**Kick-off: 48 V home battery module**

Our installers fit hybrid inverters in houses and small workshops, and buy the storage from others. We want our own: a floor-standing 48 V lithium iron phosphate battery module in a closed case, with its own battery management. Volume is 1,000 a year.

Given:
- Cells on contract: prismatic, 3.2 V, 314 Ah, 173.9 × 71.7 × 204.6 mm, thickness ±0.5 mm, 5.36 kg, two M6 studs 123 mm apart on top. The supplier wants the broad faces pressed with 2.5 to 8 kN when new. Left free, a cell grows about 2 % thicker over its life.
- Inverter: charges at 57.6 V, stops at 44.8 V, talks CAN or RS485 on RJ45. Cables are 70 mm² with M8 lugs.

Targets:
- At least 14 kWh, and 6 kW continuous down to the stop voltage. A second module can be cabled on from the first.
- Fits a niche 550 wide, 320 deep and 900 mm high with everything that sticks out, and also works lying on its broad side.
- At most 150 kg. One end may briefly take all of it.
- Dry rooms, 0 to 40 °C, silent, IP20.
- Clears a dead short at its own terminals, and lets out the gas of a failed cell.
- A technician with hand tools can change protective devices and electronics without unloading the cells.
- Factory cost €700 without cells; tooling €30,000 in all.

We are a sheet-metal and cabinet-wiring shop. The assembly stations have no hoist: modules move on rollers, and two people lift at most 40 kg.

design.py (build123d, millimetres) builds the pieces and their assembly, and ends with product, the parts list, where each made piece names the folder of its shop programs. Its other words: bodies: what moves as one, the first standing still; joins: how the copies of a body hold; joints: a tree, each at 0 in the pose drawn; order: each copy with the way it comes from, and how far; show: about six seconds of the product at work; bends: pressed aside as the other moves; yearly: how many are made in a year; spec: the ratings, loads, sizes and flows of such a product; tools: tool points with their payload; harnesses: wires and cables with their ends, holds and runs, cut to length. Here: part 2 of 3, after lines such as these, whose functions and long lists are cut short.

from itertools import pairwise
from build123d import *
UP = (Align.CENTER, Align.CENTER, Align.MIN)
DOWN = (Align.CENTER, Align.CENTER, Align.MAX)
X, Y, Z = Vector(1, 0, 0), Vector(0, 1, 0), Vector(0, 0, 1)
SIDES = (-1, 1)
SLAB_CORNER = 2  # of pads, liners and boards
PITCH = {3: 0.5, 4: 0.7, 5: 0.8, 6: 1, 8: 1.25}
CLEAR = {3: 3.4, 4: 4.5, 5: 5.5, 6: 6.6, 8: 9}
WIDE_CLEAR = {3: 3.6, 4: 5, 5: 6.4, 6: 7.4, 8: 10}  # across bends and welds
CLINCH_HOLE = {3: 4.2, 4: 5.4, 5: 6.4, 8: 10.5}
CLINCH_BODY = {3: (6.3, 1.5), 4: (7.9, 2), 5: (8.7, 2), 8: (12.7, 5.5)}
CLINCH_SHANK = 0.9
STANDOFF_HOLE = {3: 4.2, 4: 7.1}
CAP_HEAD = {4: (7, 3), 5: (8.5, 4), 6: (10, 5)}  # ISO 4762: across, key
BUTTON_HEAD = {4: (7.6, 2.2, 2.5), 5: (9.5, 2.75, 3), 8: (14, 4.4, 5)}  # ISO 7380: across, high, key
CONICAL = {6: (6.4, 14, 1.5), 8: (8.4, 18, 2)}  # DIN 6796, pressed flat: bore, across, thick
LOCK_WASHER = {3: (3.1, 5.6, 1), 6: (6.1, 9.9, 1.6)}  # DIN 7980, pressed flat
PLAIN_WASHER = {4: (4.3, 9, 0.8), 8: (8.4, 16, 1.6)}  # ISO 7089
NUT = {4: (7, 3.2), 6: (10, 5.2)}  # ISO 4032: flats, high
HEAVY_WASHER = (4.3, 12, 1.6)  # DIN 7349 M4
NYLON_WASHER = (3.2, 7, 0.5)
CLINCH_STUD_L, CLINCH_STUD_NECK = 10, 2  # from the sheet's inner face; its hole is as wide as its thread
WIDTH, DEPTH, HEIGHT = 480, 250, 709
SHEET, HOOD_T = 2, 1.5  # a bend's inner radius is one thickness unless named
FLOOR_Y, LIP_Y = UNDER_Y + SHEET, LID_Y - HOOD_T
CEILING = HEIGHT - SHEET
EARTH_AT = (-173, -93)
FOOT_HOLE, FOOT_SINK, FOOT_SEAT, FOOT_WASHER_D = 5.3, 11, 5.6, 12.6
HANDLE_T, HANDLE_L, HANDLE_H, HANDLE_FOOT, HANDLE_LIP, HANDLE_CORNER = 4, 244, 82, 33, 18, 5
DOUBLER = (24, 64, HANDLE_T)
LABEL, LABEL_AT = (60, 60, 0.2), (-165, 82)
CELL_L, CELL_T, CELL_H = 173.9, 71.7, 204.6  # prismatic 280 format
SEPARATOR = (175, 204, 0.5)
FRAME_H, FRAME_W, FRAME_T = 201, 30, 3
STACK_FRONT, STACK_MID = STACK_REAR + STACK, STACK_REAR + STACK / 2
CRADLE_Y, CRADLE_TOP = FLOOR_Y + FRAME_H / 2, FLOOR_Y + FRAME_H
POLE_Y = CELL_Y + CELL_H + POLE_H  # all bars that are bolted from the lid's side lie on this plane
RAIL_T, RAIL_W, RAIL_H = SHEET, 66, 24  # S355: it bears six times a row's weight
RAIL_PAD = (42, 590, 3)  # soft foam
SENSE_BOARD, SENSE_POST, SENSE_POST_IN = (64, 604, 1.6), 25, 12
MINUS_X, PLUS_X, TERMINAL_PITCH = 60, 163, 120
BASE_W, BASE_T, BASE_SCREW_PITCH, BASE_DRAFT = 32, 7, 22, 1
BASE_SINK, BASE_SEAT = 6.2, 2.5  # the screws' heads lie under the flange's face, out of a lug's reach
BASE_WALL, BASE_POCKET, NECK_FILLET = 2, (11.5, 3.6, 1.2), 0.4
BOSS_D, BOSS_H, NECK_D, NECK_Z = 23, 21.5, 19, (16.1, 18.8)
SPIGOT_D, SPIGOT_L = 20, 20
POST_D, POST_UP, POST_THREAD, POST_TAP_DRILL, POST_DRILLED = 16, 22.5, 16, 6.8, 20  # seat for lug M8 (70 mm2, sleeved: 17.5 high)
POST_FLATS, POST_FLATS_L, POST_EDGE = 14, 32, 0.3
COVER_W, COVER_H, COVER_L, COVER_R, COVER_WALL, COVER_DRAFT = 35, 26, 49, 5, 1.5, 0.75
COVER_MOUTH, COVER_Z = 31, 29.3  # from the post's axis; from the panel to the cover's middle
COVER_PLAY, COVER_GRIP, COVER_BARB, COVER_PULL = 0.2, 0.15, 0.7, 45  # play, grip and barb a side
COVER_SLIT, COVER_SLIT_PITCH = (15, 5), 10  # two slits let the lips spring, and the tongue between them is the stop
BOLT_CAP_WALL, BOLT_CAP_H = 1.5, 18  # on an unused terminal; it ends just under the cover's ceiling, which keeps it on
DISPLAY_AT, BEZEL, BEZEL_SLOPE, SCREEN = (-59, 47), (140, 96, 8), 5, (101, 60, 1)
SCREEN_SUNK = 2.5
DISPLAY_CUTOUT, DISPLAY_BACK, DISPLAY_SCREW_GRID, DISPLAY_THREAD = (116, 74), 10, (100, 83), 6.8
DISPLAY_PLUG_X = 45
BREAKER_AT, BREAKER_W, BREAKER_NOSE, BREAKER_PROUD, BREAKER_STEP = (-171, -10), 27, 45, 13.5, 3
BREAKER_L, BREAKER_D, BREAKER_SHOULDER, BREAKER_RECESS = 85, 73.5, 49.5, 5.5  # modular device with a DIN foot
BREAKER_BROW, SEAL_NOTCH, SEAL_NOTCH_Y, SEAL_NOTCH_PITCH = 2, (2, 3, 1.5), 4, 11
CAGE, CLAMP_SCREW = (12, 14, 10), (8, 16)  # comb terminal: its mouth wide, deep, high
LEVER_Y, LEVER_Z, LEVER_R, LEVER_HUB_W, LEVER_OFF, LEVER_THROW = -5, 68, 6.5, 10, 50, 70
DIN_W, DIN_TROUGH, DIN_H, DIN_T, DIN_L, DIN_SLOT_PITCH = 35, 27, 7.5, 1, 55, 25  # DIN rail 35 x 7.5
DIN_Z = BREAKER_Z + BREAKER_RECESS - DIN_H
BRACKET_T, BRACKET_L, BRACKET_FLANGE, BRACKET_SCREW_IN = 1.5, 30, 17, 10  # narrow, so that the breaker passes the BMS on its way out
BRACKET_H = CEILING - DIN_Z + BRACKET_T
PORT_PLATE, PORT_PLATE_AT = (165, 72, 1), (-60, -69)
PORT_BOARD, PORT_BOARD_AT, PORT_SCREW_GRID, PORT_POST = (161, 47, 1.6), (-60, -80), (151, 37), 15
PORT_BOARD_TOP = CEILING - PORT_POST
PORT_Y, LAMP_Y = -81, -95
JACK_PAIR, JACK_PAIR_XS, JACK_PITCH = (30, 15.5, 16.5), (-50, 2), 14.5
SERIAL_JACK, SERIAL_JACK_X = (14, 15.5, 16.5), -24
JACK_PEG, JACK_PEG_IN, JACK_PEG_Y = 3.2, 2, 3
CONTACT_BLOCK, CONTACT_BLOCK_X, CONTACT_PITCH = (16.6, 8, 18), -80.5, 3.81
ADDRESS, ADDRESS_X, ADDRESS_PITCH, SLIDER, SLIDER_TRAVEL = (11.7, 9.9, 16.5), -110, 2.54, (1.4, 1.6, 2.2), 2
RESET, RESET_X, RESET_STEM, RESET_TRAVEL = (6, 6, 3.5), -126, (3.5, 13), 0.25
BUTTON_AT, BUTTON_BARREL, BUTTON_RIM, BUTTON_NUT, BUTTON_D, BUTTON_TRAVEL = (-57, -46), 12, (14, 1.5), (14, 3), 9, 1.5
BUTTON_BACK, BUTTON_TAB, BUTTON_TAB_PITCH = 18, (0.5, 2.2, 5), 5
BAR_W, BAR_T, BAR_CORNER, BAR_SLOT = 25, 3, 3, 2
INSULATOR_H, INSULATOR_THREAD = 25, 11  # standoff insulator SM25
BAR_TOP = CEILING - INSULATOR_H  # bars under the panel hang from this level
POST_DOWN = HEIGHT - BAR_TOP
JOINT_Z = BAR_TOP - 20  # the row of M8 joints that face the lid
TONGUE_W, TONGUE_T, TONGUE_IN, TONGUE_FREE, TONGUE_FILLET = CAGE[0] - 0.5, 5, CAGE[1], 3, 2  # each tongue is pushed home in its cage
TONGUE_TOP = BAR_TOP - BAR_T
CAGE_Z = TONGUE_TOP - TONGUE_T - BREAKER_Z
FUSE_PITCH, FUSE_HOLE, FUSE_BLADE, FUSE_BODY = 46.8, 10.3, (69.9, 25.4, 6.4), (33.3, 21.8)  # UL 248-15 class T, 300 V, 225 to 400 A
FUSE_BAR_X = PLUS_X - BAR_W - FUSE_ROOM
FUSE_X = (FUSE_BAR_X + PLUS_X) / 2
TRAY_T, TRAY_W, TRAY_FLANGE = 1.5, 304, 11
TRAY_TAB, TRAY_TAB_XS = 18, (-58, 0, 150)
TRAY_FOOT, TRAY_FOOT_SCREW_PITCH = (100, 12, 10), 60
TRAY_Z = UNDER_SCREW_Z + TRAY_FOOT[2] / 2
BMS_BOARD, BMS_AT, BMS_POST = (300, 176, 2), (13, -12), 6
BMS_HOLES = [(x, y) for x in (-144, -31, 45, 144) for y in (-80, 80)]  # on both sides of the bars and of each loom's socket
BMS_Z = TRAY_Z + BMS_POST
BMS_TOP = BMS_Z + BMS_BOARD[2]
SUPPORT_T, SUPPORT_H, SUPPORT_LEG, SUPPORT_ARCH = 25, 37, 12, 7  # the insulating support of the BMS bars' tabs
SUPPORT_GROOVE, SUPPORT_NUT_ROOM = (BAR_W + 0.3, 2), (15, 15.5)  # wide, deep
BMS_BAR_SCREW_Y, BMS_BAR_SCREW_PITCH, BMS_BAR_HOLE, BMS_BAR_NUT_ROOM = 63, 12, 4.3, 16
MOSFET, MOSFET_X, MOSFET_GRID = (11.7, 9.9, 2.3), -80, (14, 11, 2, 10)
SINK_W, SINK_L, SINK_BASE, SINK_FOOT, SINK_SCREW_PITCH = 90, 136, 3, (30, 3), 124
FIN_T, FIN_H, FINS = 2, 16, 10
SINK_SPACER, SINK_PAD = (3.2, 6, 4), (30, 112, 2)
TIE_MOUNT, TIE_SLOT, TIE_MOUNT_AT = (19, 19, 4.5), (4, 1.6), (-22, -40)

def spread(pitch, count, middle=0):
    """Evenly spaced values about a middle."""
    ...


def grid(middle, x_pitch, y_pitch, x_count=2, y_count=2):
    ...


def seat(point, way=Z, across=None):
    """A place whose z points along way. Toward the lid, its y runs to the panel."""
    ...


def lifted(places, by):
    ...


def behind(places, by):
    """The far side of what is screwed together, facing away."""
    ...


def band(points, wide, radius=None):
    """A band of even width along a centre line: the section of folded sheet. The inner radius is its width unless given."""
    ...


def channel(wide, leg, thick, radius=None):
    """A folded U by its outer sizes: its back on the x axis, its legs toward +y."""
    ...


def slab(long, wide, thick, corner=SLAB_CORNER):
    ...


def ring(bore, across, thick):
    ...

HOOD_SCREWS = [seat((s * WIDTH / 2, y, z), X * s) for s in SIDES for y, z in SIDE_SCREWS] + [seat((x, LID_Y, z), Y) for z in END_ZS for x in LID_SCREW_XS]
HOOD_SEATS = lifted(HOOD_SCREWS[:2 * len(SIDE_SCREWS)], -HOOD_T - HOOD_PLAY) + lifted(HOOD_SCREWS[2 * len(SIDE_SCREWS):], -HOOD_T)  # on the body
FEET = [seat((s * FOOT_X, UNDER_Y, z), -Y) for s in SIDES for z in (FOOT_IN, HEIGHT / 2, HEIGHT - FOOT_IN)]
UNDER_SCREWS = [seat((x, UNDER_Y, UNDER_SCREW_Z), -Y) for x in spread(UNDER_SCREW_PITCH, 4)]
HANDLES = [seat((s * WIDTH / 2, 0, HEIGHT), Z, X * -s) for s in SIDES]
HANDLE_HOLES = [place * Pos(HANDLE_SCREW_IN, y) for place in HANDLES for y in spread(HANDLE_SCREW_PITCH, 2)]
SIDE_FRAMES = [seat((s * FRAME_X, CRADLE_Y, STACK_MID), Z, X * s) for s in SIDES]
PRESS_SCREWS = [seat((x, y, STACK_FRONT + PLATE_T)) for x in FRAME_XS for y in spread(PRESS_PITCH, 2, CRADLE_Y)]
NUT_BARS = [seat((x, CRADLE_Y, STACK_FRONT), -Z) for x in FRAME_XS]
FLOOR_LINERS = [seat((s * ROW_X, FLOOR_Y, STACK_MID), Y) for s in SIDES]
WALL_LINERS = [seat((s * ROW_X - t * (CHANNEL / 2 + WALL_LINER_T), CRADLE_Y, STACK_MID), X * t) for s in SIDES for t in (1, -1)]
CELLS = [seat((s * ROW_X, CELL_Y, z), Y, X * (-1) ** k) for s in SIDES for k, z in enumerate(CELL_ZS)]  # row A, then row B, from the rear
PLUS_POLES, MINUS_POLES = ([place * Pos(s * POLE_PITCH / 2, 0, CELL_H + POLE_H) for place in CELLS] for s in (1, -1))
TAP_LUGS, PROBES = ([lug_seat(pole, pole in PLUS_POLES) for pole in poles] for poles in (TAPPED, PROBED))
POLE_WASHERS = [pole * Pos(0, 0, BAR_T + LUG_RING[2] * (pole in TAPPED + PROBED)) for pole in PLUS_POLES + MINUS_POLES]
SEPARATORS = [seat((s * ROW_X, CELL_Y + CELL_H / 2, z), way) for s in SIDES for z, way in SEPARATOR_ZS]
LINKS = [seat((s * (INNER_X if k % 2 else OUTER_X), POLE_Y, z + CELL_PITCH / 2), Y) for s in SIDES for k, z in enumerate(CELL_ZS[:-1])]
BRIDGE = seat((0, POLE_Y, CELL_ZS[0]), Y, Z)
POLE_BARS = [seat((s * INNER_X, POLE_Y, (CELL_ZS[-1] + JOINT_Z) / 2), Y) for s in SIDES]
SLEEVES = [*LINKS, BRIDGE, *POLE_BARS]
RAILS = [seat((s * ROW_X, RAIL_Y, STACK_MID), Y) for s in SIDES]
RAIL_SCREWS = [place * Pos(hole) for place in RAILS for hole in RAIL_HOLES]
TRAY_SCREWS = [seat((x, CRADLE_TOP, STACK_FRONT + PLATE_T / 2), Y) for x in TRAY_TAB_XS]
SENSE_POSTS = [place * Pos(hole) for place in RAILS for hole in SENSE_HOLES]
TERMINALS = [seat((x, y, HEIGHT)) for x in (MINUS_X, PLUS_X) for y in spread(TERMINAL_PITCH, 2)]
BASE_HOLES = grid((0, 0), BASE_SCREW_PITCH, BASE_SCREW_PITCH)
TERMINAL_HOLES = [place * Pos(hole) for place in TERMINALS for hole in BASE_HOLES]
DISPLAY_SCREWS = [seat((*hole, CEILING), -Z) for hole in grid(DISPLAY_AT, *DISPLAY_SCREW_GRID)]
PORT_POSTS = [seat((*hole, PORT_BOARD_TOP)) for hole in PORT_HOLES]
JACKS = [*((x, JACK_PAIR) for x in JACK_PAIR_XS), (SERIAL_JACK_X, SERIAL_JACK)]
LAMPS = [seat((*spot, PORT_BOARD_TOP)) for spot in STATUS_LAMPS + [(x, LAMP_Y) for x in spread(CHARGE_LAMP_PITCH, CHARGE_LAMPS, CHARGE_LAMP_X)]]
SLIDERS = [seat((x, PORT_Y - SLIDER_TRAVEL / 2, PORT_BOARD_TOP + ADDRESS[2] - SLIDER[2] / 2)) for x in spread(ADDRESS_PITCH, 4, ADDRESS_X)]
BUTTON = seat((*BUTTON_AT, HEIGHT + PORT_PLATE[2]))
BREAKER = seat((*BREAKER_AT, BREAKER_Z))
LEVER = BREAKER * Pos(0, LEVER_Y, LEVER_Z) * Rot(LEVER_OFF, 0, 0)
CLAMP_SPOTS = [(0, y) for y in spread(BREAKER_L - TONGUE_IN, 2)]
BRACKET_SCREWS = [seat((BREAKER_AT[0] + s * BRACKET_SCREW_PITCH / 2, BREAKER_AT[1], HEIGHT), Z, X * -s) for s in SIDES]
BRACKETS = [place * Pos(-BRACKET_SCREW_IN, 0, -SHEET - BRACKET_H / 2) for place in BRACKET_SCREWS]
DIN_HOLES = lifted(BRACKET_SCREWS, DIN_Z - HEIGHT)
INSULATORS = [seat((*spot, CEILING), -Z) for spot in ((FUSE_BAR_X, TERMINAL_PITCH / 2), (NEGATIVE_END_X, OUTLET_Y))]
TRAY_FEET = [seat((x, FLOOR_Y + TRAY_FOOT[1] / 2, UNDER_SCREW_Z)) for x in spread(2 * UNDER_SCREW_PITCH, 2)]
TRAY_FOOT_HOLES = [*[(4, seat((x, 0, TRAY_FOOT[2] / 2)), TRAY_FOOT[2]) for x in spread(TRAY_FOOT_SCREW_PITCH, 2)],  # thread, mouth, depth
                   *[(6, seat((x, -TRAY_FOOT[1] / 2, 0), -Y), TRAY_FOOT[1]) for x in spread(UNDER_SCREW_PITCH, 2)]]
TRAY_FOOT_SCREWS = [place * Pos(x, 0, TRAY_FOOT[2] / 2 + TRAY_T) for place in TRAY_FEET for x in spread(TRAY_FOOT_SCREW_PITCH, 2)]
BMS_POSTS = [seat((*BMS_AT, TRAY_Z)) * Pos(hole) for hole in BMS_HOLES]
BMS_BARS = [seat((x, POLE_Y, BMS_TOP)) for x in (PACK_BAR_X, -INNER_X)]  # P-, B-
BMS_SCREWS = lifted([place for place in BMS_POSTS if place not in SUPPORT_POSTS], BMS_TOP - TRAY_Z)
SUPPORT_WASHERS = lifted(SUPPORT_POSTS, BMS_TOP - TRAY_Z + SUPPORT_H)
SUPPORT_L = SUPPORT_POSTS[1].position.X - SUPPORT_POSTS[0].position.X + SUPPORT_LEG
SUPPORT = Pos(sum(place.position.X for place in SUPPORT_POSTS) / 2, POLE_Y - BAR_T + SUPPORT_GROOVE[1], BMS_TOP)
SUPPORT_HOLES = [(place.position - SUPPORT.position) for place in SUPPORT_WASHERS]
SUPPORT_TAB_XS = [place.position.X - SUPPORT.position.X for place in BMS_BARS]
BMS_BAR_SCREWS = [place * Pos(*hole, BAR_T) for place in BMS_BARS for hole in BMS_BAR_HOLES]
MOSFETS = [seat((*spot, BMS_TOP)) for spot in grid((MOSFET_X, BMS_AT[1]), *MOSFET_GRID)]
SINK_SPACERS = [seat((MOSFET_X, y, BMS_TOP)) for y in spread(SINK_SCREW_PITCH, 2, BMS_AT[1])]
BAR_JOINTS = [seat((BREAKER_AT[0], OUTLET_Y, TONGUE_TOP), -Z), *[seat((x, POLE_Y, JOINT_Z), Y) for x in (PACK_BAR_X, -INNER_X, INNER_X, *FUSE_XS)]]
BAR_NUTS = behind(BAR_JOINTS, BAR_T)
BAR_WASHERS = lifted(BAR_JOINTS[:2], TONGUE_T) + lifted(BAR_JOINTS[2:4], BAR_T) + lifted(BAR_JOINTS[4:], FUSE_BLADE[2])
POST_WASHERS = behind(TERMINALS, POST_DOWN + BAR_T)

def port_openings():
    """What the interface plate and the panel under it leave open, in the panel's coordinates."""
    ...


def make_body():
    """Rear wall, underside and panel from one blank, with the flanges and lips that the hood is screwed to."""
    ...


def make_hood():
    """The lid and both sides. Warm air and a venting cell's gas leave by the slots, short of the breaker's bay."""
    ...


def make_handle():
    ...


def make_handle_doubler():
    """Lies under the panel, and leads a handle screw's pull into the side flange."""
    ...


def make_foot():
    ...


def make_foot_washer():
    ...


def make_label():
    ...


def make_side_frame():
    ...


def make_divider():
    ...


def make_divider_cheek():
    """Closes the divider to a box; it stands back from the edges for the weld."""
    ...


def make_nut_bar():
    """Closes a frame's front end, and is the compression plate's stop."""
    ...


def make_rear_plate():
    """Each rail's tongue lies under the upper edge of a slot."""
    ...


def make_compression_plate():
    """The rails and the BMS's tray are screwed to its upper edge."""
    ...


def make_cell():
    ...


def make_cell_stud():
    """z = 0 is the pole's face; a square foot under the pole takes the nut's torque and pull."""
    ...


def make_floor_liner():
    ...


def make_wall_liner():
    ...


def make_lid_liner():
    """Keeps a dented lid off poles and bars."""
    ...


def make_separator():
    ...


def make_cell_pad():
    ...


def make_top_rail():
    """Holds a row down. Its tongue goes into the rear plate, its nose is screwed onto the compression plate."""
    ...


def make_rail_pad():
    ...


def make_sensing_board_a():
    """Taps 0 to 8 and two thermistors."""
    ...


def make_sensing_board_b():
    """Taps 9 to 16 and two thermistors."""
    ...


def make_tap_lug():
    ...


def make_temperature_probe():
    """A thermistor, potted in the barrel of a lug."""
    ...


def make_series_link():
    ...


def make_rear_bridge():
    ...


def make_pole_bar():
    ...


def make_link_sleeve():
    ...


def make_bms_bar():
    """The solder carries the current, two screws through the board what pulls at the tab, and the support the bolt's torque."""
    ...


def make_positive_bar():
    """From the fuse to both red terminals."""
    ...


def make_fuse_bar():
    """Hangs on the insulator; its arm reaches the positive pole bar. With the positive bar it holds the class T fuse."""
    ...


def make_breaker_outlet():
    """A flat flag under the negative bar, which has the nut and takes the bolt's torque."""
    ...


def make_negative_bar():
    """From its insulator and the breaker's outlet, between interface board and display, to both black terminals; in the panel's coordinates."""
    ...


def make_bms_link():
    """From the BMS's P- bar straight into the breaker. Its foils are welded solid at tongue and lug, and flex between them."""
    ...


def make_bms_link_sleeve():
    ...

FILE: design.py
def make_fuse_blades():
    with BuildPart() as blades:
        add(slab(*FUSE_BLADE))
        with GridLocations(FUSE_PITCH, 0, 2, 1):
            Hole(FUSE_HOLE / 2)
    return blades.part


def make_fuse_body():
    with BuildPart() as body:
        Cylinder(FUSE_BODY[0] / 2, FUSE_BODY[1], rotation=(0, 90, 0))
        chamfer(body.edges().filter_by(GeomType.CIRCLE), 1)
        Box(*FUSE_BLADE, mode=Mode.SUBTRACT)
    return body.part


def make_insulator():
    with BuildPart() as post:
        Cylinder(10, INSULATOR_H, align=UP)
        with BuildSketch(Plane.XY.offset(INSULATOR_H / 2)):
            RegularPolygon(12.5, 8)
        extrude(amount=5, both=True)
        with Locations(seat((0, 0, 0), -Z), seat((0, 0, INSULATOR_H))):
            Cylinder(6 / 2, INSULATOR_THREAD, align=DOWN, mode=Mode.SUBTRACT)
            Cylinder(4, 1.2, align=DOWN, mode=Mode.SUBTRACT)
    return post.part


# ================================================================ BMS
def make_bms_board():
    with BuildPart() as board:
        add(slab(*BMS_BOARD, corner=3))
        with Locations(*BMS_HOLES):
            Hole(CLEAR[4] / 2)
        with Locations(*[(MOSFET_X - BMS_AT[0], y) for y in spread(SINK_SCREW_PITCH, 2)]):
            Hole(CLEAR[3] / 2)
        with Locations(*[place.position - Vector(*BMS_AT, BMS_TOP + BAR_T) for place in BMS_BAR_SCREWS]):
            Hole(BMS_BAR_HOLE / 2)
    return board.part


def make_bms_tray():
    """The BMS is screwed to it on the bench. It goes in from the lid's side, and all its screws face lid or underside; x and y are the case's."""
    middle, own = TRAY_T / 2, Pos(0, 0, -TRAY_Z)
    with BuildPart() as tray:
        section = band([(FLOOR_Y, middle), (CRADLE_TOP + middle, middle), (CRADLE_TOP + middle, TRAY_T - TRAY_FLANGE)], TRAY_T)
        extrude(Plane.YZ.offset(BMS_AT[0]) * section, amount=TRAY_W / 2, both=True)
        fillet(tray.edges().filter_by(Axis.Z).group_by(Axis.Y)[0], SLAB_CORNER)
        with BuildSketch(Plane.XZ.offset(-CRADLE_TOP)) as tabs:
            with Locations(*[(x, STACK_FRONT - TRAY_Z) for x in TRAY_TAB_XS]):
                Rectangle(TRAY_TAB, TRAY_Z + TRAY_T - TRAY_FLANGE - STACK_FRONT, align=(Align.CENTER, Align.MIN))
            fillet(tabs.vertices().group_by(Axis.Y)[0], SLAB_CORNER)
        extrude(amount=-TRAY_T)
        with BuildSketch():
            with Locations(*[(place.position.X, BMS_BAR_SCREW_Y) for place in BMS_BARS]):
                SlotCenterToCenter(BMS_BAR_SCREW_PITCH, BMS_BAR_NUT_ROOM)
        extrude(amount=TRAY_T, mode=Mode.SUBTRACT)
        for places, across in ((lifted(TRAY_SCREWS, TRAY_T), WIDE_CLEAR[4]), (lifted(BMS_POSTS, TRAY_T), STANDOFF_HOLE[4]), (TRAY_FOOT_SCREWS, CLEAR[4])):
            with Locations(*[own * place for place in places]):
                Hole(across / 2, TRAY_T)
    return tray.part


def make_bms_bar_support():
    """An insulator that bridges both bars on two standoffs. Each tab lies in a groove, whose cheeks lead the bolt's torque past the board into the tray."""
    from_face = (Align.CENTER, Align.MAX, Align.MIN)
    with BuildPart() as support:
        Box(SUPPORT_L, SUPPORT_T, SUPPORT_H, align=from_face)
        Box(SUPPORT_L - 2 * SUPPORT_LEG, SUPPORT_T, SUPPORT_ARCH, align=from_face, mode=Mode.SUBTRACT)
        with Locations(*[(x, 0) for x in SUPPORT_TAB_XS]):
            for groove in (SUPPORT_GROOVE, SUPPORT_NUT_ROOM):
                Box(*groove, SUPPORT_H, align=from_face, mode=Mode.SUBTRACT)
        with Locations(*SUPPORT_HOLES):
            Hole(CLEAR[4] / 2)
    return support.part


def make_tray_foot():
    """Takes two of the screws through the underside."""
    with BuildPart() as foot:
        Box(*TRAY_FOOT)
        for thread, mouth, _ in TRAY_FOOT_HOLES:
            with Locations(mouth):
                Hole(thread / 2)
    return foot.part


def make_mosfet():
    with BuildPart() as case:
        Box(*MOSFET, align=UP)
    return case.part


def make_thermal_pad():
    return slab(*SINK_PAD)


def make_heat_sink():
    """An extrusion. Its foot lies on the pad and lifts the base clear of bars and shunts."""
    standing = (Align.CENTER, Align.MIN)
    with BuildPart() as sink:
        with BuildSketch(Plane.XZ) as section:
            Rectangle(*SINK_FOOT, align=standing)
            with Locations((0, SINK_FOOT[1])):
                Rectangle(SINK_W, SINK_BASE, align=standing)
                with GridLocations((SINK_W - FIN_T) / (FINS - 1), 0, FINS, 1):
                    Rectangle(FIN_T, SINK_BASE + FIN_H, align=standing)
            fillet(section.vertices(), 0.6)
        extrude(amount=SINK_L / 2, both=True)
        with GridLocations(0, SINK_SCREW_PITCH, 1, 2):
            Hole(3 / 2)  # tapped M3
    return sink.part


# ================================================================ terminals
def post_blank():
    """The post's outside. Two flats key it into the base against the bolt's torque and pull."""
    with BuildPart() as post:
        with Locations((0, 0, POST_UP)):
            Cylinder(POST_D / 2, POST_UP + POST_DOWN, align=DOWN)
        chamfer(post.edges().filter_by(GeomType.CIRCLE), POST_EDGE)
        with Locations(*[(s * (POST_FLATS + POST_D) / 2, 0) for s in SIDES]):
            Box(POST_D, POST_D, POST_FLATS_L, mode=Mode.SUBTRACT)
    return post.part


def make_terminal_post():
    """Tapped M8 at both ends; z = 0 is the panel's face."""
    with BuildPart() as post:
        add(post_blank())
        with Locations(seat((0, 0, POST_UP)), seat((0, 0, -POST_DOWN), -Z)):
            Cylinder(8 / 2, POST_THREAD, align=DOWN, mode=Mode.SUBTRACT)
            Cylinder(POST_TAP_DRILL / 2, POST_DRILLED, align=DOWN, mode=Mode.SUBTRACT)
    return post.part


def make_terminal_base():
    """Moulded over the post: a spigot through the panel, a square flange, and a boss with the cover's groove."""
    with BuildPart() as base:
        with BuildSketch():
            RectangleRounded(BASE_W, BASE_W, 4)
        extrude(amount=BASE_T, taper=BASE_DRAFT)
        with BuildSketch(Plane.XZ) as profile:
            boss, neck, spigot = BOSS_D / 2, NECK_D / 2, SPIGOT_D / 2
            Polygon((0, -SPIGOT_L), (spigot - 0.4, -SPIGOT_L), (spigot, 0), (boss, 0), (boss, BASE_T), (boss - 0.2, NECK_Z[0]), (neck, NECK_Z[0]),
                    (neck, NECK_Z[1]), (boss - 0.2, NECK_Z[1]), (boss - 0.3, BOSS_H), (0, BOSS_H), align=None)
            fillet(profile.vertices().filter_by(lambda v: abs(v.X - neck) < 1e-3), NECK_FILLET)
        revolve(axis=Axis.Z)
        fillet(base.edges().filter_by_position(Axis.Z, BASE_T, BASE_T).sort_by(SortBy.LENGTH)[-1], 0.8)
        with BuildSketch():  # the flange is cored out to even walls
            with PolarLocations((BASE_W - BASE_POCKET[1]) / 2 - BASE_WALL, 4):
                RectangleRounded(*BASE_POCKET, rotation=90)
        extrude(amount=BASE_T - BASE_WALL, taper=BASE_DRAFT, mode=Mode.SUBTRACT)
        fillet(base.faces(Select.LAST).group_by(Axis.Z)[-1].edges(), 0.6)
        with BuildSketch(Plane.XY.offset(BASE_SEAT)):
            with Locations(*BASE_HOLES):
                Circle(BASE_SINK / 2)
        extrude(amount=BASE_T - BASE_SEAT, taper=-BASE_DRAFT, mode=Mode.SUBTRACT)
        with Locations(*BASE_HOLES):
            Hole(CLEAR[3] / 2)
        add(post_blank(), mode=Mode.SUBTRACT)
    return base.part


def cover_form(inset):
    with BuildPart() as form:
        with BuildSketch(Plane.ZX.offset(-COVER_MOUTH)):
            RectangleRounded(COVER_H - 2 * inset, COVER_W - 2 * inset, COVER_R - inset)
        extrude(amount=COVER_L - inset, taper=COVER_DRAFT)
        fillet(form.edges().group_by(Axis.Y)[-1], 2.5 - inset)
    return form.part


def cover_keyhole():
    slot, throat = NECK_D / 2 + COVER_PLAY, NECK_D / 2 - COVER_BARB
    with BuildSketch() as keyhole:
        with Locations((0, COVER_GRIP + COVER_PLAY)):
            Circle(NECK_D / 2 - COVER_GRIP)
        with Locations(*[(x, COVER_SLIT[0] / 2) for x in spread(COVER_SLIT_PITCH, 2)]):
            SlotOverall(*COVER_SLIT, rotation=90)
        edge = [(slot + 2, -COVER_MOUTH), (slot, 2 - COVER_MOUTH), (slot, -10), (throat, -5), (throat, 0)]
        Polygon(*edge, *[(-x, y) for x, y in reversed(edge)], align=None)
    return keyhole.sketch


def make_terminal_cover():
    """A hood that is open toward the cable. The lips of its floor run in the base's groove, snap round the neck and grip it."""
    with BuildPart() as cover:
        add(cover_form(0))
        add(cover_form(COVER_WALL), mode=Mode.SUBTRACT)
        extrude(cover_keyhole(), amount=-COVER_H, mode=Mode.SUBTRACT)
    return cover.part


def make_terminal_cap():
    """Covers the live metal of an unused terminal. It is stretched over the lug washer, and drawn at that size."""
    bore = CONICAL[8][1] / 2
    with BuildPart() as cap:
        Cylinder(bore + BOLT_CAP_WALL, BOLT_CAP_H, align=UP)
        fillet(cap.edges().group_by(Axis.Z)[-1], 1)
        Cylinder(bore, BOLT_CAP_H - BOLT_CAP_WALL, align=UP, mode=Mode.SUBTRACT)
    return cap.part


# ================================================================ breaker
def make_breaker():
    """Its back lies on z = 0; the rail runs along x, the terminals open toward +y and -y."""
    nose, body = BREAKER_NOSE / 2, BREAKER_L / 2
    with BuildPart() as case:
        with BuildSketch(Plane.YZ):
            Polygon((-body, 0), (body, 0), (body, BREAKER_SHOULDER), (nose, BREAKER_SHOULDER), (nose, BREAKER_D), (LEVER_Y, BREAKER_D),
                    (LEVER_Y - 4, BREAKER_D - BREAKER_STEP), (-nose, BREAKER_D - BREAKER_STEP), (-nose, BREAKER_SHOULDER), (-body, BREAKER_SHOULDER), align=None)
        extrude(amount=BREAKER_W / 2, both=True)
        fillet(case.edges().sort_by_distance((0, -nose, BREAKER_D - BREAKER_STEP))[0], BREAKER_BROW)
        with Locations(*[(*spot, BREAKER_D) for spot in grid((0, SEAL_NOTCH_Y), BREAKER_W - SEAL_NOTCH[0], SEAL_NOTCH_PITCH)]):  # for a seal or a lock
            Box(*SEAL_NOTCH, align=DOWN, mode=Mode.SUBTRACT)
        with Locations((0, 0, BREAKER_RECESS)):  # DIN foot
            Box(BREAKER_W, DIN_W - 3, BREAKER_RECESS, align=DOWN, mode=Mode.SUBTRACT)
            Box(BREAKER_W, DIN_W + 0.2, DIN_T + 0.2, align=DOWN, mode=Mode.SUBTRACT)
        with Locations(*[(*spot, CAGE_Z) for spot in CLAMP_SPOTS]):  # the terminals' cages and their screws
            Box(*CAGE, align=UP, mode=Mode.SUBTRACT)
            Cylinder(CLAMP_SCREW[0] / 2, BREAKER_SHOULDER, align=UP, mode=Mode.SUBTRACT)
        with Locations(seat((0, LEVER_Y, LEVER_Z), X)):
            Cylinder(LEVER_R + 0.1, LEVER_HUB_W + 0.2, mode=Mode.SUBTRACT)
        with Locations((5, 7, BREAKER_D)):  # window of the position flag
            Box(7, 3, 1, mode=Mode.SUBTRACT)
    return case.part


def make_breaker_lever():
    with BuildPart() as lever:
        with Locations((0, 0, 10)):
            Box(BREAKER_W - 4, 4.5, 5)
        fillet(lever.edges().filter_by(Axis.X), 1.5)
        Box(LEVER_HUB_W, 3, 10, align=UP)
        Cylinder(LEVER_R, LEVER_HUB_W, rotation=(0, 90, 0))
    return lever.part


def make_breaker_clamp_screw():
    """Its tip bears on the bar, at z = 0."""
    across, long = CLAMP_SCREW
    with BuildPart() as screw:
        Cylinder(across / 2, long, align=UP)
        with BuildSketch(Plane.XY.offset(long)):
            RegularPolygon(across / 4, 6, major_radius=False)
        extrude(amount=-across / 2, mode=Mode.SUBTRACT)
    return screw.part


def make_din_rail():
    wall = (DIN_TROUGH - DIN_T) / 2
    half = [(DIN_W / 2, DIN_H - DIN_T / 2), (wall, DIN_H - DIN_T / 2), (wall, DIN_T / 2)]
    with BuildPart() as rail:
        extrude(Plane.YZ * band([(-y, z) for y, z in half] + half[::-1], DIN_T, 0.8), amount=DIN_L / 2, both=True)
        with BuildSketch():
            with GridLocations(DIN_SLOT_PITCH, 0, 3, 1):
                SlotOverall(15, 5.3)
        extrude(amount=DIN_T, mode=Mode.SUBTRACT)
    return rail.part


def make_breaker_bracket():
    """A channel with its web on x = 0: one flange lies against the panel, the other carries the rail."""
    with BuildPart() as bracket:
        extrude(Plane.ZX * channel(BRACKET_H, BRACKET_FLANGE, BRACKET_T), amount=BRACKET_L / 2, both=True)
        fillet(bracket.edges().filter_by(Axis.Z).group_by(Axis.X)[-1], 3)
        with Locations((BRACKET_SCREW_IN, 0)):
            Hole(CLINCH_HOLE[4] / 2)
    return bracket.part


# ================================================================ display and interface
def make_display():
    long, wide, high = BEZEL
    with BuildPart() as display:
        Box(long, wide, 1, align=UP)
        for z, inset in ((1, 0), (high, BEZEL_SLOPE)):
            with BuildSketch(Plane.XY.offset(z)):
                Rectangle(long - 2 * inset, wide - 2 * inset)
        loft()
        Box(DISPLAY_CUTOUT[0] - 1, DISPLAY_CUTOUT[1] - 1, DISPLAY_BACK, align=DOWN)
        with Locations((0, 0, high)):
            Box(*SCREEN[:2], SCREEN_SUNK, align=DOWN, mode=Mode.SUBTRACT)
        with GridLocations(*DISPLAY_SCREW_GRID, 2, 2):
            Cylinder(3 / 2, DISPLAY_THREAD, align=UP, mode=Mode.SUBTRACT)
        with Locations((DISPLAY_PLUG_X, 0, -DISPLAY_BACK)):  # socket for a JST PH 6 plug
            Box(4.9, 14.2, 4.6, align=UP, mode=Mode.SUBTRACT)
    return display.part


def make_display_glass():
    with BuildPart() as glass:
        Box(*SCREEN, align=UP)
    return glass.part


def make_interface_plate():
    with BuildPart() as plate:
        add(slab(*PORT_PLATE))
        extrude(Pos(-Vector(PORT_PLATE_AT)) * port_openings(), amount=PORT_PLATE[2], mode=Mode.SUBTRACT)
    return plate.part


def make_interface_board():
    with BuildPart() as board:
        add(slab(*PORT_BOARD))
        with GridLocations(*PORT_SCREW_GRID, 2, 2):
            Hole(CLEAR[3] / 2)
        for x, (long, _, _) in JACKS:
            with Locations(Vector(x, PORT_Y + JACK_PEG_Y) - PORT_BOARD_AT):
                with GridLocations(long - 2 * JACK_PEG_IN, 0, 2, 1):
                    Hole(JACK_PEG / 2)
    return board.part


def jack(size, mouth, ports):
    """Upright modular jacks, latches toward +y."""
    with BuildPart() as block:
        Box(*size, align=UP)
        with BuildSketch(Plane.XY.offset(size[2])):
            with Locations(*[(x, -5) for x in spread(JACK_PITCH, ports)]):
                for wide, high in ((mouth, 7), (6.3, 8.7), (4.1, 10.4)):
                    Rectangle(wide, high, align=(Align.CENTER, Align.MIN))
        extrude(amount=-13, mode=Mode.SUBTRACT)
    return block.part


def make_jack_pair():
    return jack(JACK_PAIR, 11.9, 2)  # RJ45


def make_serial_jack():
    return jack(SERIAL_JACK, 9.9, 1)  # RJ12


def make_contact_block():
    with BuildPart() as block:
        Box(*CONTACT_BLOCK, align=UP)
        with BuildSketch(Plane.XY.offset(CONTACT_BLOCK[2])):
            with Locations(*[(x, -1.5) for x in spread(CONTACT_PITCH, 4)]):
                Rectangle(2.6, 3)  # wire entries
            with Locations(*[(x, 2) for x in spread(CONTACT_PITCH, 4)]):
                Rectangle(2.2, 1.4)  # release slots
        extrude(amount=-8, mode=Mode.SUBTRACT)
    return block.part


def make_address_switch():
    with BuildPart() as switch:
        Box(*ADDRESS, align=UP)
        with Locations(*[(x, 0, ADDRESS[2]) for x in spread(ADDRESS_PITCH, 4)]):
            Box(SLIDER[0] + 0.1, SLIDER[1] + SLIDER_TRAVEL, SLIDER[2], mode=Mode.SUBTRACT)
    return switch.part


def make_address_slider():
    with BuildPart() as slider:
        Box(*SLIDER, align=UP)
    return slider.part


def make_reset_switch():
    with BuildPart() as switch:
        Box(*RESET, align=UP)
        with Locations((0, 0, RESET[2])):
            Cylinder(RESET_STEM[0] / 2 + 0.1, 1 + RESET_TRAVEL, align=DOWN, mode=Mode.SUBTRACT)
    return switch.part


def make_reset_button():
    with BuildPart() as stem:
        with Locations((0, 0, RESET_STEM[1])):
            Cylinder(RESET_STEM[0] / 2, RESET_STEM[1] - RESET[2] + 1, align=DOWN)
    return stem.part


def make_lamp():
    """A 3 mm LED on its spacer."""
    with BuildPart() as lamp:
        Cylinder(2, 12, align=UP)
        Cylinder(1.45, 17, align=UP)
        fillet(lamp.edges().sort_by(Axis.Z)[-1], 1.2)
    return lamp.part


def make_power_switch():
    """Its rim seats on z = 0."""
    with BuildPart() as switch:
        Cylinder(BUTTON_RIM[0] / 2, BUTTON_RIM[1], align=UP)
        chamfer(switch.edges().sort_by(Axis.Z)[-1], 0.8)
        Cylinder(BUTTON_BARREL / 2, 12, align=DOWN)
        Cylinder(BUTTON_BARREL / 2 - 1, BUTTON_BACK, align=DOWN)
        with Locations(*[(x, 0, -BUTTON_BACK) for x in spread(BUTTON_TAB_PITCH, 2)]):
            Box(*BUTTON_TAB, align=DOWN)
        with Locations((0, 0, -1 - BUTTON_TRAVEL)):
            Cylinder(BUTTON_D / 2 + 0.1, 9, align=UP, mode=Mode.SUBTRACT)
    return switch.part


def make_power_button():
    with BuildPart() as button:
        with Locations((0, 0, -1)):
            Cylinder(BUTTON_D / 2, 4.5, align=UP)
        fillet(button.edges().sort_by(Axis.Z)[-1], 0.5)
    return button.part


def make_power_switch_nut():
    with BuildPart() as nut:
        with BuildSketch(Plane.XY.offset(-SHEET)):
            RegularPolygon(BUTTON_NUT[0] / 2, 6, major_radius=False)
            Circle(BUTTON_BARREL / 2 + 0.04, mode=Mode.SUBTRACT)
        extrude(amount=-BUTTON_NUT[1])
    return nut.part


def make_tie_mount():
    long, wide, high = TIE_MOUNT
    with BuildPart() as mount:
        add(slab(long, wide, high / 3))
        Box(long / 2, wide / 2, high, align=UP)
        with Locations((0, 0, high / 3)):
            Box(TIE_SLOT[0], wide, TIE_SLOT[1], align=UP, mode=Mode.SUBTRACT)
    return mount.part


# ================================================================ fasteners
def shank(thread, long):
    with BuildPart() as part:
        Cylinder(thread / 2, long, align=DOWN)
        chamfer(part.edges().sort_by(Axis.Z)[0], min(0.12 * thread, 0.6))
    return part.part


def hexagon(flats, high):
    with BuildPart() as part:
        Cylinder(0.58 * flats, high, align=UP)
        chamfer(part.edges().filter_by(GeomType.CIRCLE), 0.06 * flats)
        with BuildSketch():
            RegularPolygon(flats / 2, 6, major_radius=False)
        extrude(amount=high, mode=Mode.INTERSECT)
    return part.part


def make_cap_screw(thread, long):
    across, key = CAP_HEAD[thread]
    with BuildPart() as screw:
        Cylinder(across / 2, thread, align=UP)
        chamfer(screw.edges().sort_by(Axis.Z)[-1], 0.09 * thread)
        with BuildSketch(Plane.XY.offset(thread)):
            RegularPolygon(key / 2, 6, major_radius=False)
        extrude(amount=-0.55 * thread, mode=Mode.SUBTRACT)
        add(shank(thread, long))
    return screw.part


def make_button_screw(thread, long):
    across, high, key = BUTTON_HEAD[thread]
    with BuildPart() as screw:
        with BuildSketch(Plane.XZ):
            with BuildLine():
                rim, crown = (across / 2, 0.15 * high), (0.6 * key, high)
                Polyline(crown, (0, high), (0, 0), (across / 2, 0), rim)
                RadiusArc(crown, rim, 0.55 * across)
            make_face()
        revolve(axis=Axis.Z)
        with BuildSketch(Plane.XY.offset(high)):
            RegularPolygon(key / 2, 6, major_radius=False)
        extrude(amount=-0.6 * high, mode=Mode.SUBTRACT)
        add(shank(thread, long))
    return screw.part


def make_pan_screw(long):
    """ISO 7045 M3."""
    with BuildPart() as screw:
        Cylinder(2.8, 2.4, align=UP)
        fillet(screw.edges().sort_by(Axis.Z)[-1], 1.3)
        with Locations(Pos(0, 0, 2.4), Pos(0, 0, 2.4) * Rot(0, 0, 90)):
            Box(2.8, 0.7, 1.4, align=DOWN, mode=Mode.SUBTRACT)
        add(shank(3, long))
    return screw.part


def make_bolt(long):
    """ISO 4017 M8."""
    with BuildPart() as bolt:
        add(hexagon(13, 5.3))
        add(shank(8, long))
    return bolt.part


def make_nut(thread):
    with BuildPart() as nut:
        add(hexagon(*NUT[thread]))
        Hole(thread / 2)
    return nut.part


def make_interface_standoff():
    with BuildPart() as standoff:
        add(hexagon(5.5, PORT_POST), rotation=(0, 0, 30))
        Hole(3 / 2)
    return standoff.part


def make_clinch_nut(thread):
    across, high = CLINCH_BODY[thread]
    with BuildPart() as nut:
        Cylinder(across / 2, high, align=UP)
        Cylinder(CLINCH_HOLE[thread] / 2, CLINCH_SHANK, align=DOWN)
        Hole(thread / 2)
    return nut.part


def make_standoff(thread, long):
    return ring(thread, STANDOFF_HOLE[thread], long)


def make_clinch_stud(thread):
    """z = 0 is the panel's inner face; the head lies flush in the panel."""
    with BuildPart() as stud:
        Cylinder(thread / 2, SHEET, align=DOWN)
        Cylinder(thread / 2 - 0.33 * PITCH[thread], CLINCH_STUD_NECK, align=UP)
        with Locations((0, 0, CLINCH_STUD_L)):
            Cylinder(thread / 2, CLINCH_STUD_L - CLINCH_STUD_NECK, align=DOWN)
        chamfer(stud.edges().sort_by(Axis.Z)[-1], 0.6 * PITCH[thread])
    return stud.part


# ================================================================ assembly
if __name__ == "__main__":
    clinch = {thread: make_clinch_nut(thread) for thread in CLINCH_HOLE}
    conical, lock_washer, washer = ({thread: ring(*sizes) for thread, sizes in kind.items()} for kind in (CONICAL, LOCK_WASHER, PLAIN_WASHER))
    cap = {size: make_cap_screw(*size) for size in ((4, 8), (4, 10), (4, 45), (5, 12), (6, 12))}
    button = {size: make_button_screw(*size) for size in ((4, 8), (4, 10), (5, 8), (8, 16))}
    bolt, nut = {long: make_bolt(long) for long in (16, 20, 35)}, {thread: make_nut(thread) for thread in NUT}
    insulator, clinch_stud = make_insulator(), make_clinch_stud(6)
    pan_screw, sink_screw = make_pan_screw(8), make_pan_screw(12)
    heavy_washer, nylon_washer, spacer = ring(*HEAVY_WASHER), ring(*NYLON_WASHER), ring(*SINK_SPACER)
    port_post, bracket = make_interface_standoff(), make_breaker_bracket()
    sense_post, bms_post = make_standoff(3, SENSE_POST), make_standoff(4, BMS_POST)
    handle, foot, foot_washer, side_frame = make_handle(), make_foot(), make_foot_washer(), make_side_frame()
    doubler, nut_bar, tray_foot = make_handle_doubler(), make_nut_bar(), make_tray_foot()
    cell, stud, separator, cell_pad = make_cell(), make_cell_stud(), make_separator(), make_cell_pad()
    floor_liner, wall_liner, top_rail, rail_pad = make_floor_liner(), make_wall_liner(), make_top_rail(), make_rail_pad()
    series_link, pole_bar, sleeve, bms_bar, mosfet = make_series_link(), make_pole_bar(), make_link_sleeve(), make_bms_bar(), make_mosfet()
    tap_lug, probe = make_tap_lug(), make_temperature_probe()
    post, base, cover, bolt_cap = make_terminal_post(), make_terminal_base(), make_terminal_cover(), make_terminal_cap()
    jack_pair, lamp, slider, clamp_screw = make_jack_pair(), make_lamp(), make_address_slider(), make_breaker_clamp_screw()

    assembly = Compound(children=[
        Pos(0, 0, 0) * make_body(),  # Body-1
        Pos(0, 0, 0) * make_hood(),  # Hood-1
        *[place * button[5, 8] for place in HOOD_SCREWS],  # Hood screw
        *[place * clinch[5] for place in behind(HOOD_SEATS, SHEET)],  # Hood nut

        *[place * handle for place in HANDLES],  # Handle
        *[place * button[8, 16] for place in lifted(HANDLE_HOLES, HANDLE_T)],  # Handle screw
        *[place * doubler for place in behind(HANDLE_HOLES, SHEET)],  # Handle doubler
        *[place * clinch[8] for place in behind(HANDLE_HOLES, SHEET + DOUBLER[2])],  # Handle nut
        *[place * foot for place in FEET],  # Foot
        *[place * foot_washer for place in lifted(FEET, FOOT_SEAT - 1)],  # Foot washer
        *[place * cap[5, 12] for place in lifted(FEET, FOOT_SEAT)],  # Foot screw
        *[place * clinch[5] for place in behind(FEET, SHEET)],  # Foot nut
        seat((*EARTH_AT, CEILING), -Z) * clinch[4],  # Earth nut-1
        Pos(*LABEL_AT, HEIGHT) * make_label(),  # Label-1

        *[place * side_frame for place in SIDE_FRAMES],  # Side frame
        Pos(-FRAME_W / 2, CRADLE_Y, STACK_MID) * make_divider(),  # Divider-1
        Pos(FRAME_W / 2 - FRAME_T, CRADLE_Y, STACK_MID) * make_divider_cheek(),  # Divider cheek-1
        Pos(0, 0, SHEET) * make_rear_plate(),  # Rear plate-1
        Pos(0, 0, STACK_FRONT) * make_compression_plate(),  # Compression plate-1
        *[place * nut_bar for place in NUT_BARS],  # Nut bar
        *[place * washer[8] for place in PRESS_SCREWS],  # Compression washer
        *[place * bolt[35] for place in lifted(PRESS_SCREWS, PLAIN_WASHER[8][2])],  # Compression screw
        *[place * lock_washer[6] for place in UNDER_SCREWS],  # Underside washer
        *[place * cap[6, 12] for place in lifted(UNDER_SCREWS, LOCK_WASHER[6][2])],  # Underside screw

        *[place * floor_liner for place in FLOOR_LINERS],  # Floor liner
        *[place * wall_liner for place in WALL_LINERS],  # Wall liner
        seat((0, LIP_Y, HEIGHT / 2), -Y) * make_lid_liner(),  # Lid liner-1
        *[place * separator for place in SEPARATORS],  # Separator
        *[place * cell_pad for place in lifted(SEPARATORS, SEPARATOR[2])],  # Cell pad
        *[place * cell for place in CELLS],  # Cell
        *[place * stud for place in PLUS_POLES],  # Cell plus pole
        *[place * stud for place in MINUS_POLES],  # Cell minus pole
        *[place * series_link for place in LINKS],  # Series link
        BRIDGE * make_rear_bridge(),  # Rear bridge-1
        *[place * pole_bar for place in POLE_BARS],  # Pole bar
        *[place * sleeve for place in SLEEVES],  # Link sleeve
        *[place * tap_lug for place in TAP_LUGS],  # Tap lug
        *[place * probe for place in PROBES],  # Temperature probe
        *[place * conical[6] for place in POLE_WASHERS],  # Pole washer
        *[place * nut[6] for place in lifted(POLE_WASHERS, CONICAL[6][2])],  # Pole nut

        *[place * top_rail for place in RAILS],  # Top rail
        *[place * rail_pad for place in lifted(RAILS, -RAIL_PAD[2])],  # Rail pad
        *[place * cap[4, 10] for place in lifted(RAIL_SCREWS, RAIL_T)],  # Rail screw
        *[place * sense_post for place in SENSE_POSTS],  # Sensing standoff
        RAILS[0] * Pos(0, 0, SENSE_POST) * make_sensing_board_a(),  # Sensing board A-1
        RAILS[1] * Pos(0, 0, SENSE_POST) * make_sensing_board_b(),  # Sensing board B-1
        *[place * nylon_washer for place in lifted(SENSE_POSTS, SENSE_POST + SENSE_BOARD[2])],  # Sensing washer
        *[place * pan_screw for place in lifted(SENSE_POSTS, SENSE_POST + SENSE_BOARD[2] + NYLON_WASHER[2])],  # Sensing screw

        Pos(0, 0, TRAY_Z) * make_bms_tray(),  # BMS tray-1
        *[place * cap[4, 10] for place in lifted(TRAY_SCREWS, TRAY_T)],  # Tray screw
        *[place * tray_foot for place in TRAY_FEET],  # Tray foot
        *[place * cap[4, 8] for place in TRAY_FOOT_SCREWS],  # Tray foot screw
        *[place * bms_post for place in BMS_POSTS],  # BMS standoff
        Pos(*BMS_AT, BMS_Z) * make_bms_board(),  # BMS board-1
        *[place * cap[4, 8] for place in BMS_SCREWS],  # BMS screw
        *[place * bms_bar for place in BMS_BARS],  # BMS bar
        *[place * button[4, 10] for place in BMS_BAR_SCREWS],  # BMS bar screw
        *[place * washer[4] for place in behind(BMS_BAR_SCREWS, BAR_T + BMS_BOARD[2])],  # BMS bar washer
        *[place * nut[4] for place in behind(BMS_BAR_SCREWS, BAR_T + BMS_BOARD[2] + PLAIN_WASHER[4][2])],  # BMS bar nut
        SUPPORT * make_bms_bar_support(),  # BMS bar support-1
        *[place * washer[4] for place in SUPPORT_WASHERS],  # Support washer
        *[place * cap[4, 45] for place in lifted(SUPPORT_WASHERS, PLAIN_WASHER[4][2])],  # Support screw
        *[place * mosfet for place in MOSFETS],  # MOSFET
        Pos(MOSFET_X, BMS_AT[1], BMS_TOP + SINK_SPACER[2] - SINK_PAD[2]) * make_thermal_pad(),  # Thermal pad-1
        Pos(MOSFET_X, BMS_AT[1], BMS_TOP + SINK_SPACER[2]) * make_heat_sink(),  # Heat sink-1
        *[place * spacer for place in SINK_SPACERS],  # Sink spacer
        *[place * sink_screw for place in behind(SINK_SPACERS, BMS_BOARD[2])],  # Sink screw

        Pos(BREAKER_AT[0], POLE_Y, TONGUE_TOP - TONGUE_T) * make_bms_link(),  # BMS link-1
        Pos(BREAKER_AT[0], POLE_Y, TONGUE_TOP - TONGUE_T) * make_bms_link_sleeve(),  # BMS link sleeve-1
        BAR_JOINTS[0] * make_breaker_outlet(),  # Breaker outlet-1
        Pos(0, 0, BAR_TOP - BAR_T) * make_negative_bar(),  # Negative bar-1
        Pos(PLUS_X, POLE_Y, BAR_TOP - BAR_T) * make_positive_bar(),  # Positive bar-1
        Pos(FUSE_BAR_X, POLE_Y, BAR_TOP - BAR_T) * make_fuse_bar(),  # Fuse bar-1
        seat((FUSE_X, POLE_Y, JOINT_Z), Y) * make_fuse_blades(),  # Fuse-1
        seat((FUSE_X, POLE_Y + FUSE_BLADE[2] / 2, JOINT_Z), Y) * make_fuse_body(),  # Fuse body-1
        *[place * clinch_stud for place in INSULATORS],  # Insulator stud
        *[place * insulator for place in INSULATORS],  # Insulator
        *[place * conical[6] for place in lifted(INSULATORS, INSULATOR_H + BAR_T)],  # Insulator washer
        *[place * cap[6, 12] for place in lifted(INSULATORS, INSULATOR_H + BAR_T + CONICAL[6][2])],  # Insulator screw
        *[place * clinch[8] for place in BAR_NUTS],  # Bar nut
        *[place * conical[8] for place in BAR_WASHERS],  # Bar washer
        *[place * bolt[20] for place in lifted(BAR_WASHERS, CONICAL[8][2])],  # Bar bolt
        *[place * conical[8] for place in POST_WASHERS],  # Post washer
        *[place * bolt[16] for place in lifted(POST_WASHERS, CONICAL[8][2])],  # Post bolt

        *[place * post for place in TERMINALS],  # Terminal post
        *[place * base for place in TERMINALS[:2]],  # Black terminal base
        *[place * base for place in TERMINALS[2:]],  # Red terminal base
        *[place * cover for place in lifted(TERMINALS[:2], COVER_Z)],  # Black terminal cover
        *[place * cover for place in lifted(TERMINALS[2:], COVER_Z)],  # Red terminal cover
        *[place * lock_washer[3] for place in lifted(TERMINAL_HOLES, BASE_SEAT)],  # Base washer
        *[place * pan_screw for place in lifted(TERMINAL_HOLES, BASE_SEAT + LOCK_WASHER[3][2])],  # Base screw
        *[place * clinch[3] for place in behind(TERMINAL_HOLES, SHEET)],  # Base nut
        *[place * conical[8] for place in lifted(TERMINALS, POST_UP)],  # Lug washer
        *[place * bolt[16] for place in lifted(TERMINALS, POST_UP + CONICAL[8][2])],  # Lug bolt
        *[place * bolt_cap for place in lifted(TERMINALS, BOSS_H)],  # Terminal cap

        BREAKER * make_breaker(),  # Breaker-1
        LEVER * make_breaker_lever(),  # Breaker lever-1
        *[Pos(*spot, CAGE_Z + TONGUE_T) * BREAKER * clamp_screw for spot in CLAMP_SPOTS],  # Breaker clamp screw
        Pos(*BREAKER_AT, DIN_Z) * make_din_rail(),  # DIN rail-1
        *[place * heavy_washer for place in lifted(DIN_HOLES, DIN_T)],  # DIN rail washer
        *[place * cap[4, 8] for place in lifted(DIN_HOLES, DIN_T + HEAVY_WASHER[2])],  # DIN rail screw
        *[place * clinch[4] for place in behind(DIN_HOLES, BRACKET_T)],  # DIN rail nut
        *[place * bracket for place in BRACKETS],  # Breaker bracket
        *[place * button[4, 8] for place in BRACKET_SCREWS],  # Bracket screw
        *[place * clinch[4] for place in behind(BRACKET_SCREWS, SHEET + BRACKET_T)],  # Bracket nut

        Pos(*DISPLAY_AT, HEIGHT) * make_display(),  # Display-1
        Pos(*DISPLAY_AT, HEIGHT + BEZEL[2] - SCREEN_SUNK) * make_display_glass(),  # Display glass-1
        *[place * pan_screw for place in DISPLAY_SCREWS],  # Display screw
        Pos(*PORT_PLATE_AT, HEIGHT) * make_interface_plate(),  # Interface plate-1
        *[place * pan_screw for place in lifted(PORT_POSTS, PORT_POST + SHEET + PORT_PLATE[2])],  # Interface plate screw
        *[place * port_post for place in PORT_POSTS],  # Interface standoff
        Pos(*PORT_BOARD_AT, PORT_BOARD_TOP - PORT_BOARD[2]) * make_interface_board(),  # Interface board-1
        *[place * pan_screw for place in behind(PORT_POSTS, PORT_BOARD[2])],  # Interface board screw
        *[Pos(x, PORT_Y, PORT_BOARD_TOP) * jack_pair for x in JACK_PAIR_XS],  # RJ45 jack pair
        Pos(SERIAL_JACK_X, PORT_Y, PORT_BOARD_TOP) * make_serial_jack(),  # RJ12 jack-1
        Pos(CONTACT_BLOCK_X, PORT_Y, PORT_BOARD_TOP) * make_contact_block(),  # Dry contact block-1
        Pos(ADDRESS_X, PORT_Y, PORT_BOARD_TOP) * make_address_switch(),  # Address switch-1
        *[place * slider for place in SLIDERS],  # Address slider
        Pos(RESET_X, PORT_Y, PORT_BOARD_TOP) * make_reset_switch(),  # Reset switch-1
        Pos(RESET_X, PORT_Y, PORT_BOARD_TOP) * make_reset_button(),  # Reset button-1
        *[place * lamp for place in LAMPS],  # LED
        BUTTON * make_power_switch(),  # Power switch-1
        BUTTON * make_power_button(),  # Power button-1
        Pos(*BUTTON_AT, HEIGHT) * make_power_switch_nut(),  # Power switch nut-1
        seat((*TIE_MOUNT_AT, CEILING), -Z) * make_tie_mount(),  # Tie mount-1
    ])


# ================================================================ product
def copies(name, places):
    return [f"{name}-{k}" for k in range(1, len(places) + 1)]


def made(folder, material, finish, **more):
    return {"folder": folder, "material": material, "finish": finish, **more}


def bought(name, material, finish, grams, *threads):
    return {"bought": name, "material": material, "finish": finish, "grams": grams, **({"threads": list(threads)} if threads else {})}


def thread(d, start, end, at=(0, 0), male=False, pitch=None):
    return {"male": male, "d": d, "pitch": pitch or PITCH[d], "from": [*at, start], "to": [*at, end]}


def tapped(d, mouth, deep):
    return {**thread(d, 0, deep), "from": mouth.position, "to": (mouth * Pos(0, 0, -deep)).position}


def joined(names, hosts, how):
    """The copies are shared out evenly, in consecutive runs, among their hosts."""
    hosts = [hosts] if isinstance(hosts, str) else hosts
    return [[name, hosts[k * len(hosts) // len(names)], how] for k, name in enumerate(names)]


def put(names, *moves):
    """One step of the order; the moves lead from the place outward."""
    names = [names] if isinstance(names, str) else names
    if len(moves) == 1:
        return {"put": names, "from": moves[0].normalized(), "travel": moves[0].length}
    return {"put": names, **({"path": list(moves)} if moves else {})}


def group(name, steps, *moves):
    return [{"group": name, "steps": steps}, put("@" + name, *moves)]


PAINT, BLACK_STEEL, TIN, ORANGE = "#2c2f35 paint", "blackened steel", "tin", "#f07020 epoxy"
CELL_UNIT = f"prismatic LiFePO4 cell 3.2 V 314 Ah, {CELL_L} x {CELL_T} x {CELL_H}, M6 studs"
FOOT_UNIT = "rubber foot 25 x 20, screw hole M5, 85 Shore A, 30 kg"
BREAKER_UNIT = "DC circuit breaker 1-pole 200 A 80 V 10 kA, 27 wide, DIN foot"
FUSE_UNIT = f"class T fuse 300 A 125 V DC 20 kA, bolted blades, holes at {FUSE_PITCH}"
DISPLAY_UNIT = "touch display 4.3 inch in its bezel, 12 V 1.5 W, RS485"
BUTTON_UNIT = "panel push button 12 mm, momentary, raised, 2 A"
ADDRESS_UNIT = "DIP switch 4-way, 2.54 pitch, on a riser, 16.5 high"
RESET_UNIT = "tactile switch 6 x 6 x 13, surface mount, 1.6 N"
CLINCH_M8 = bought("self-clinching nut M8, hole 10.5", "zinc steel", "zinc steel", 3.6, thread(8, CLINCH_BODY[8][1], -CLINCH_SHANK))
CONICAL_M6 = bought("conical spring washer M6, DIN 6796", "spring steel", "zinc steel", 1.4)
CONICAL_M8 = bought("conical spring washer M8, DIN 6796", "spring steel", "zinc steel", 3.1)

PIECES = {
    "Body": made("body", "mild steel S235", PAINT),
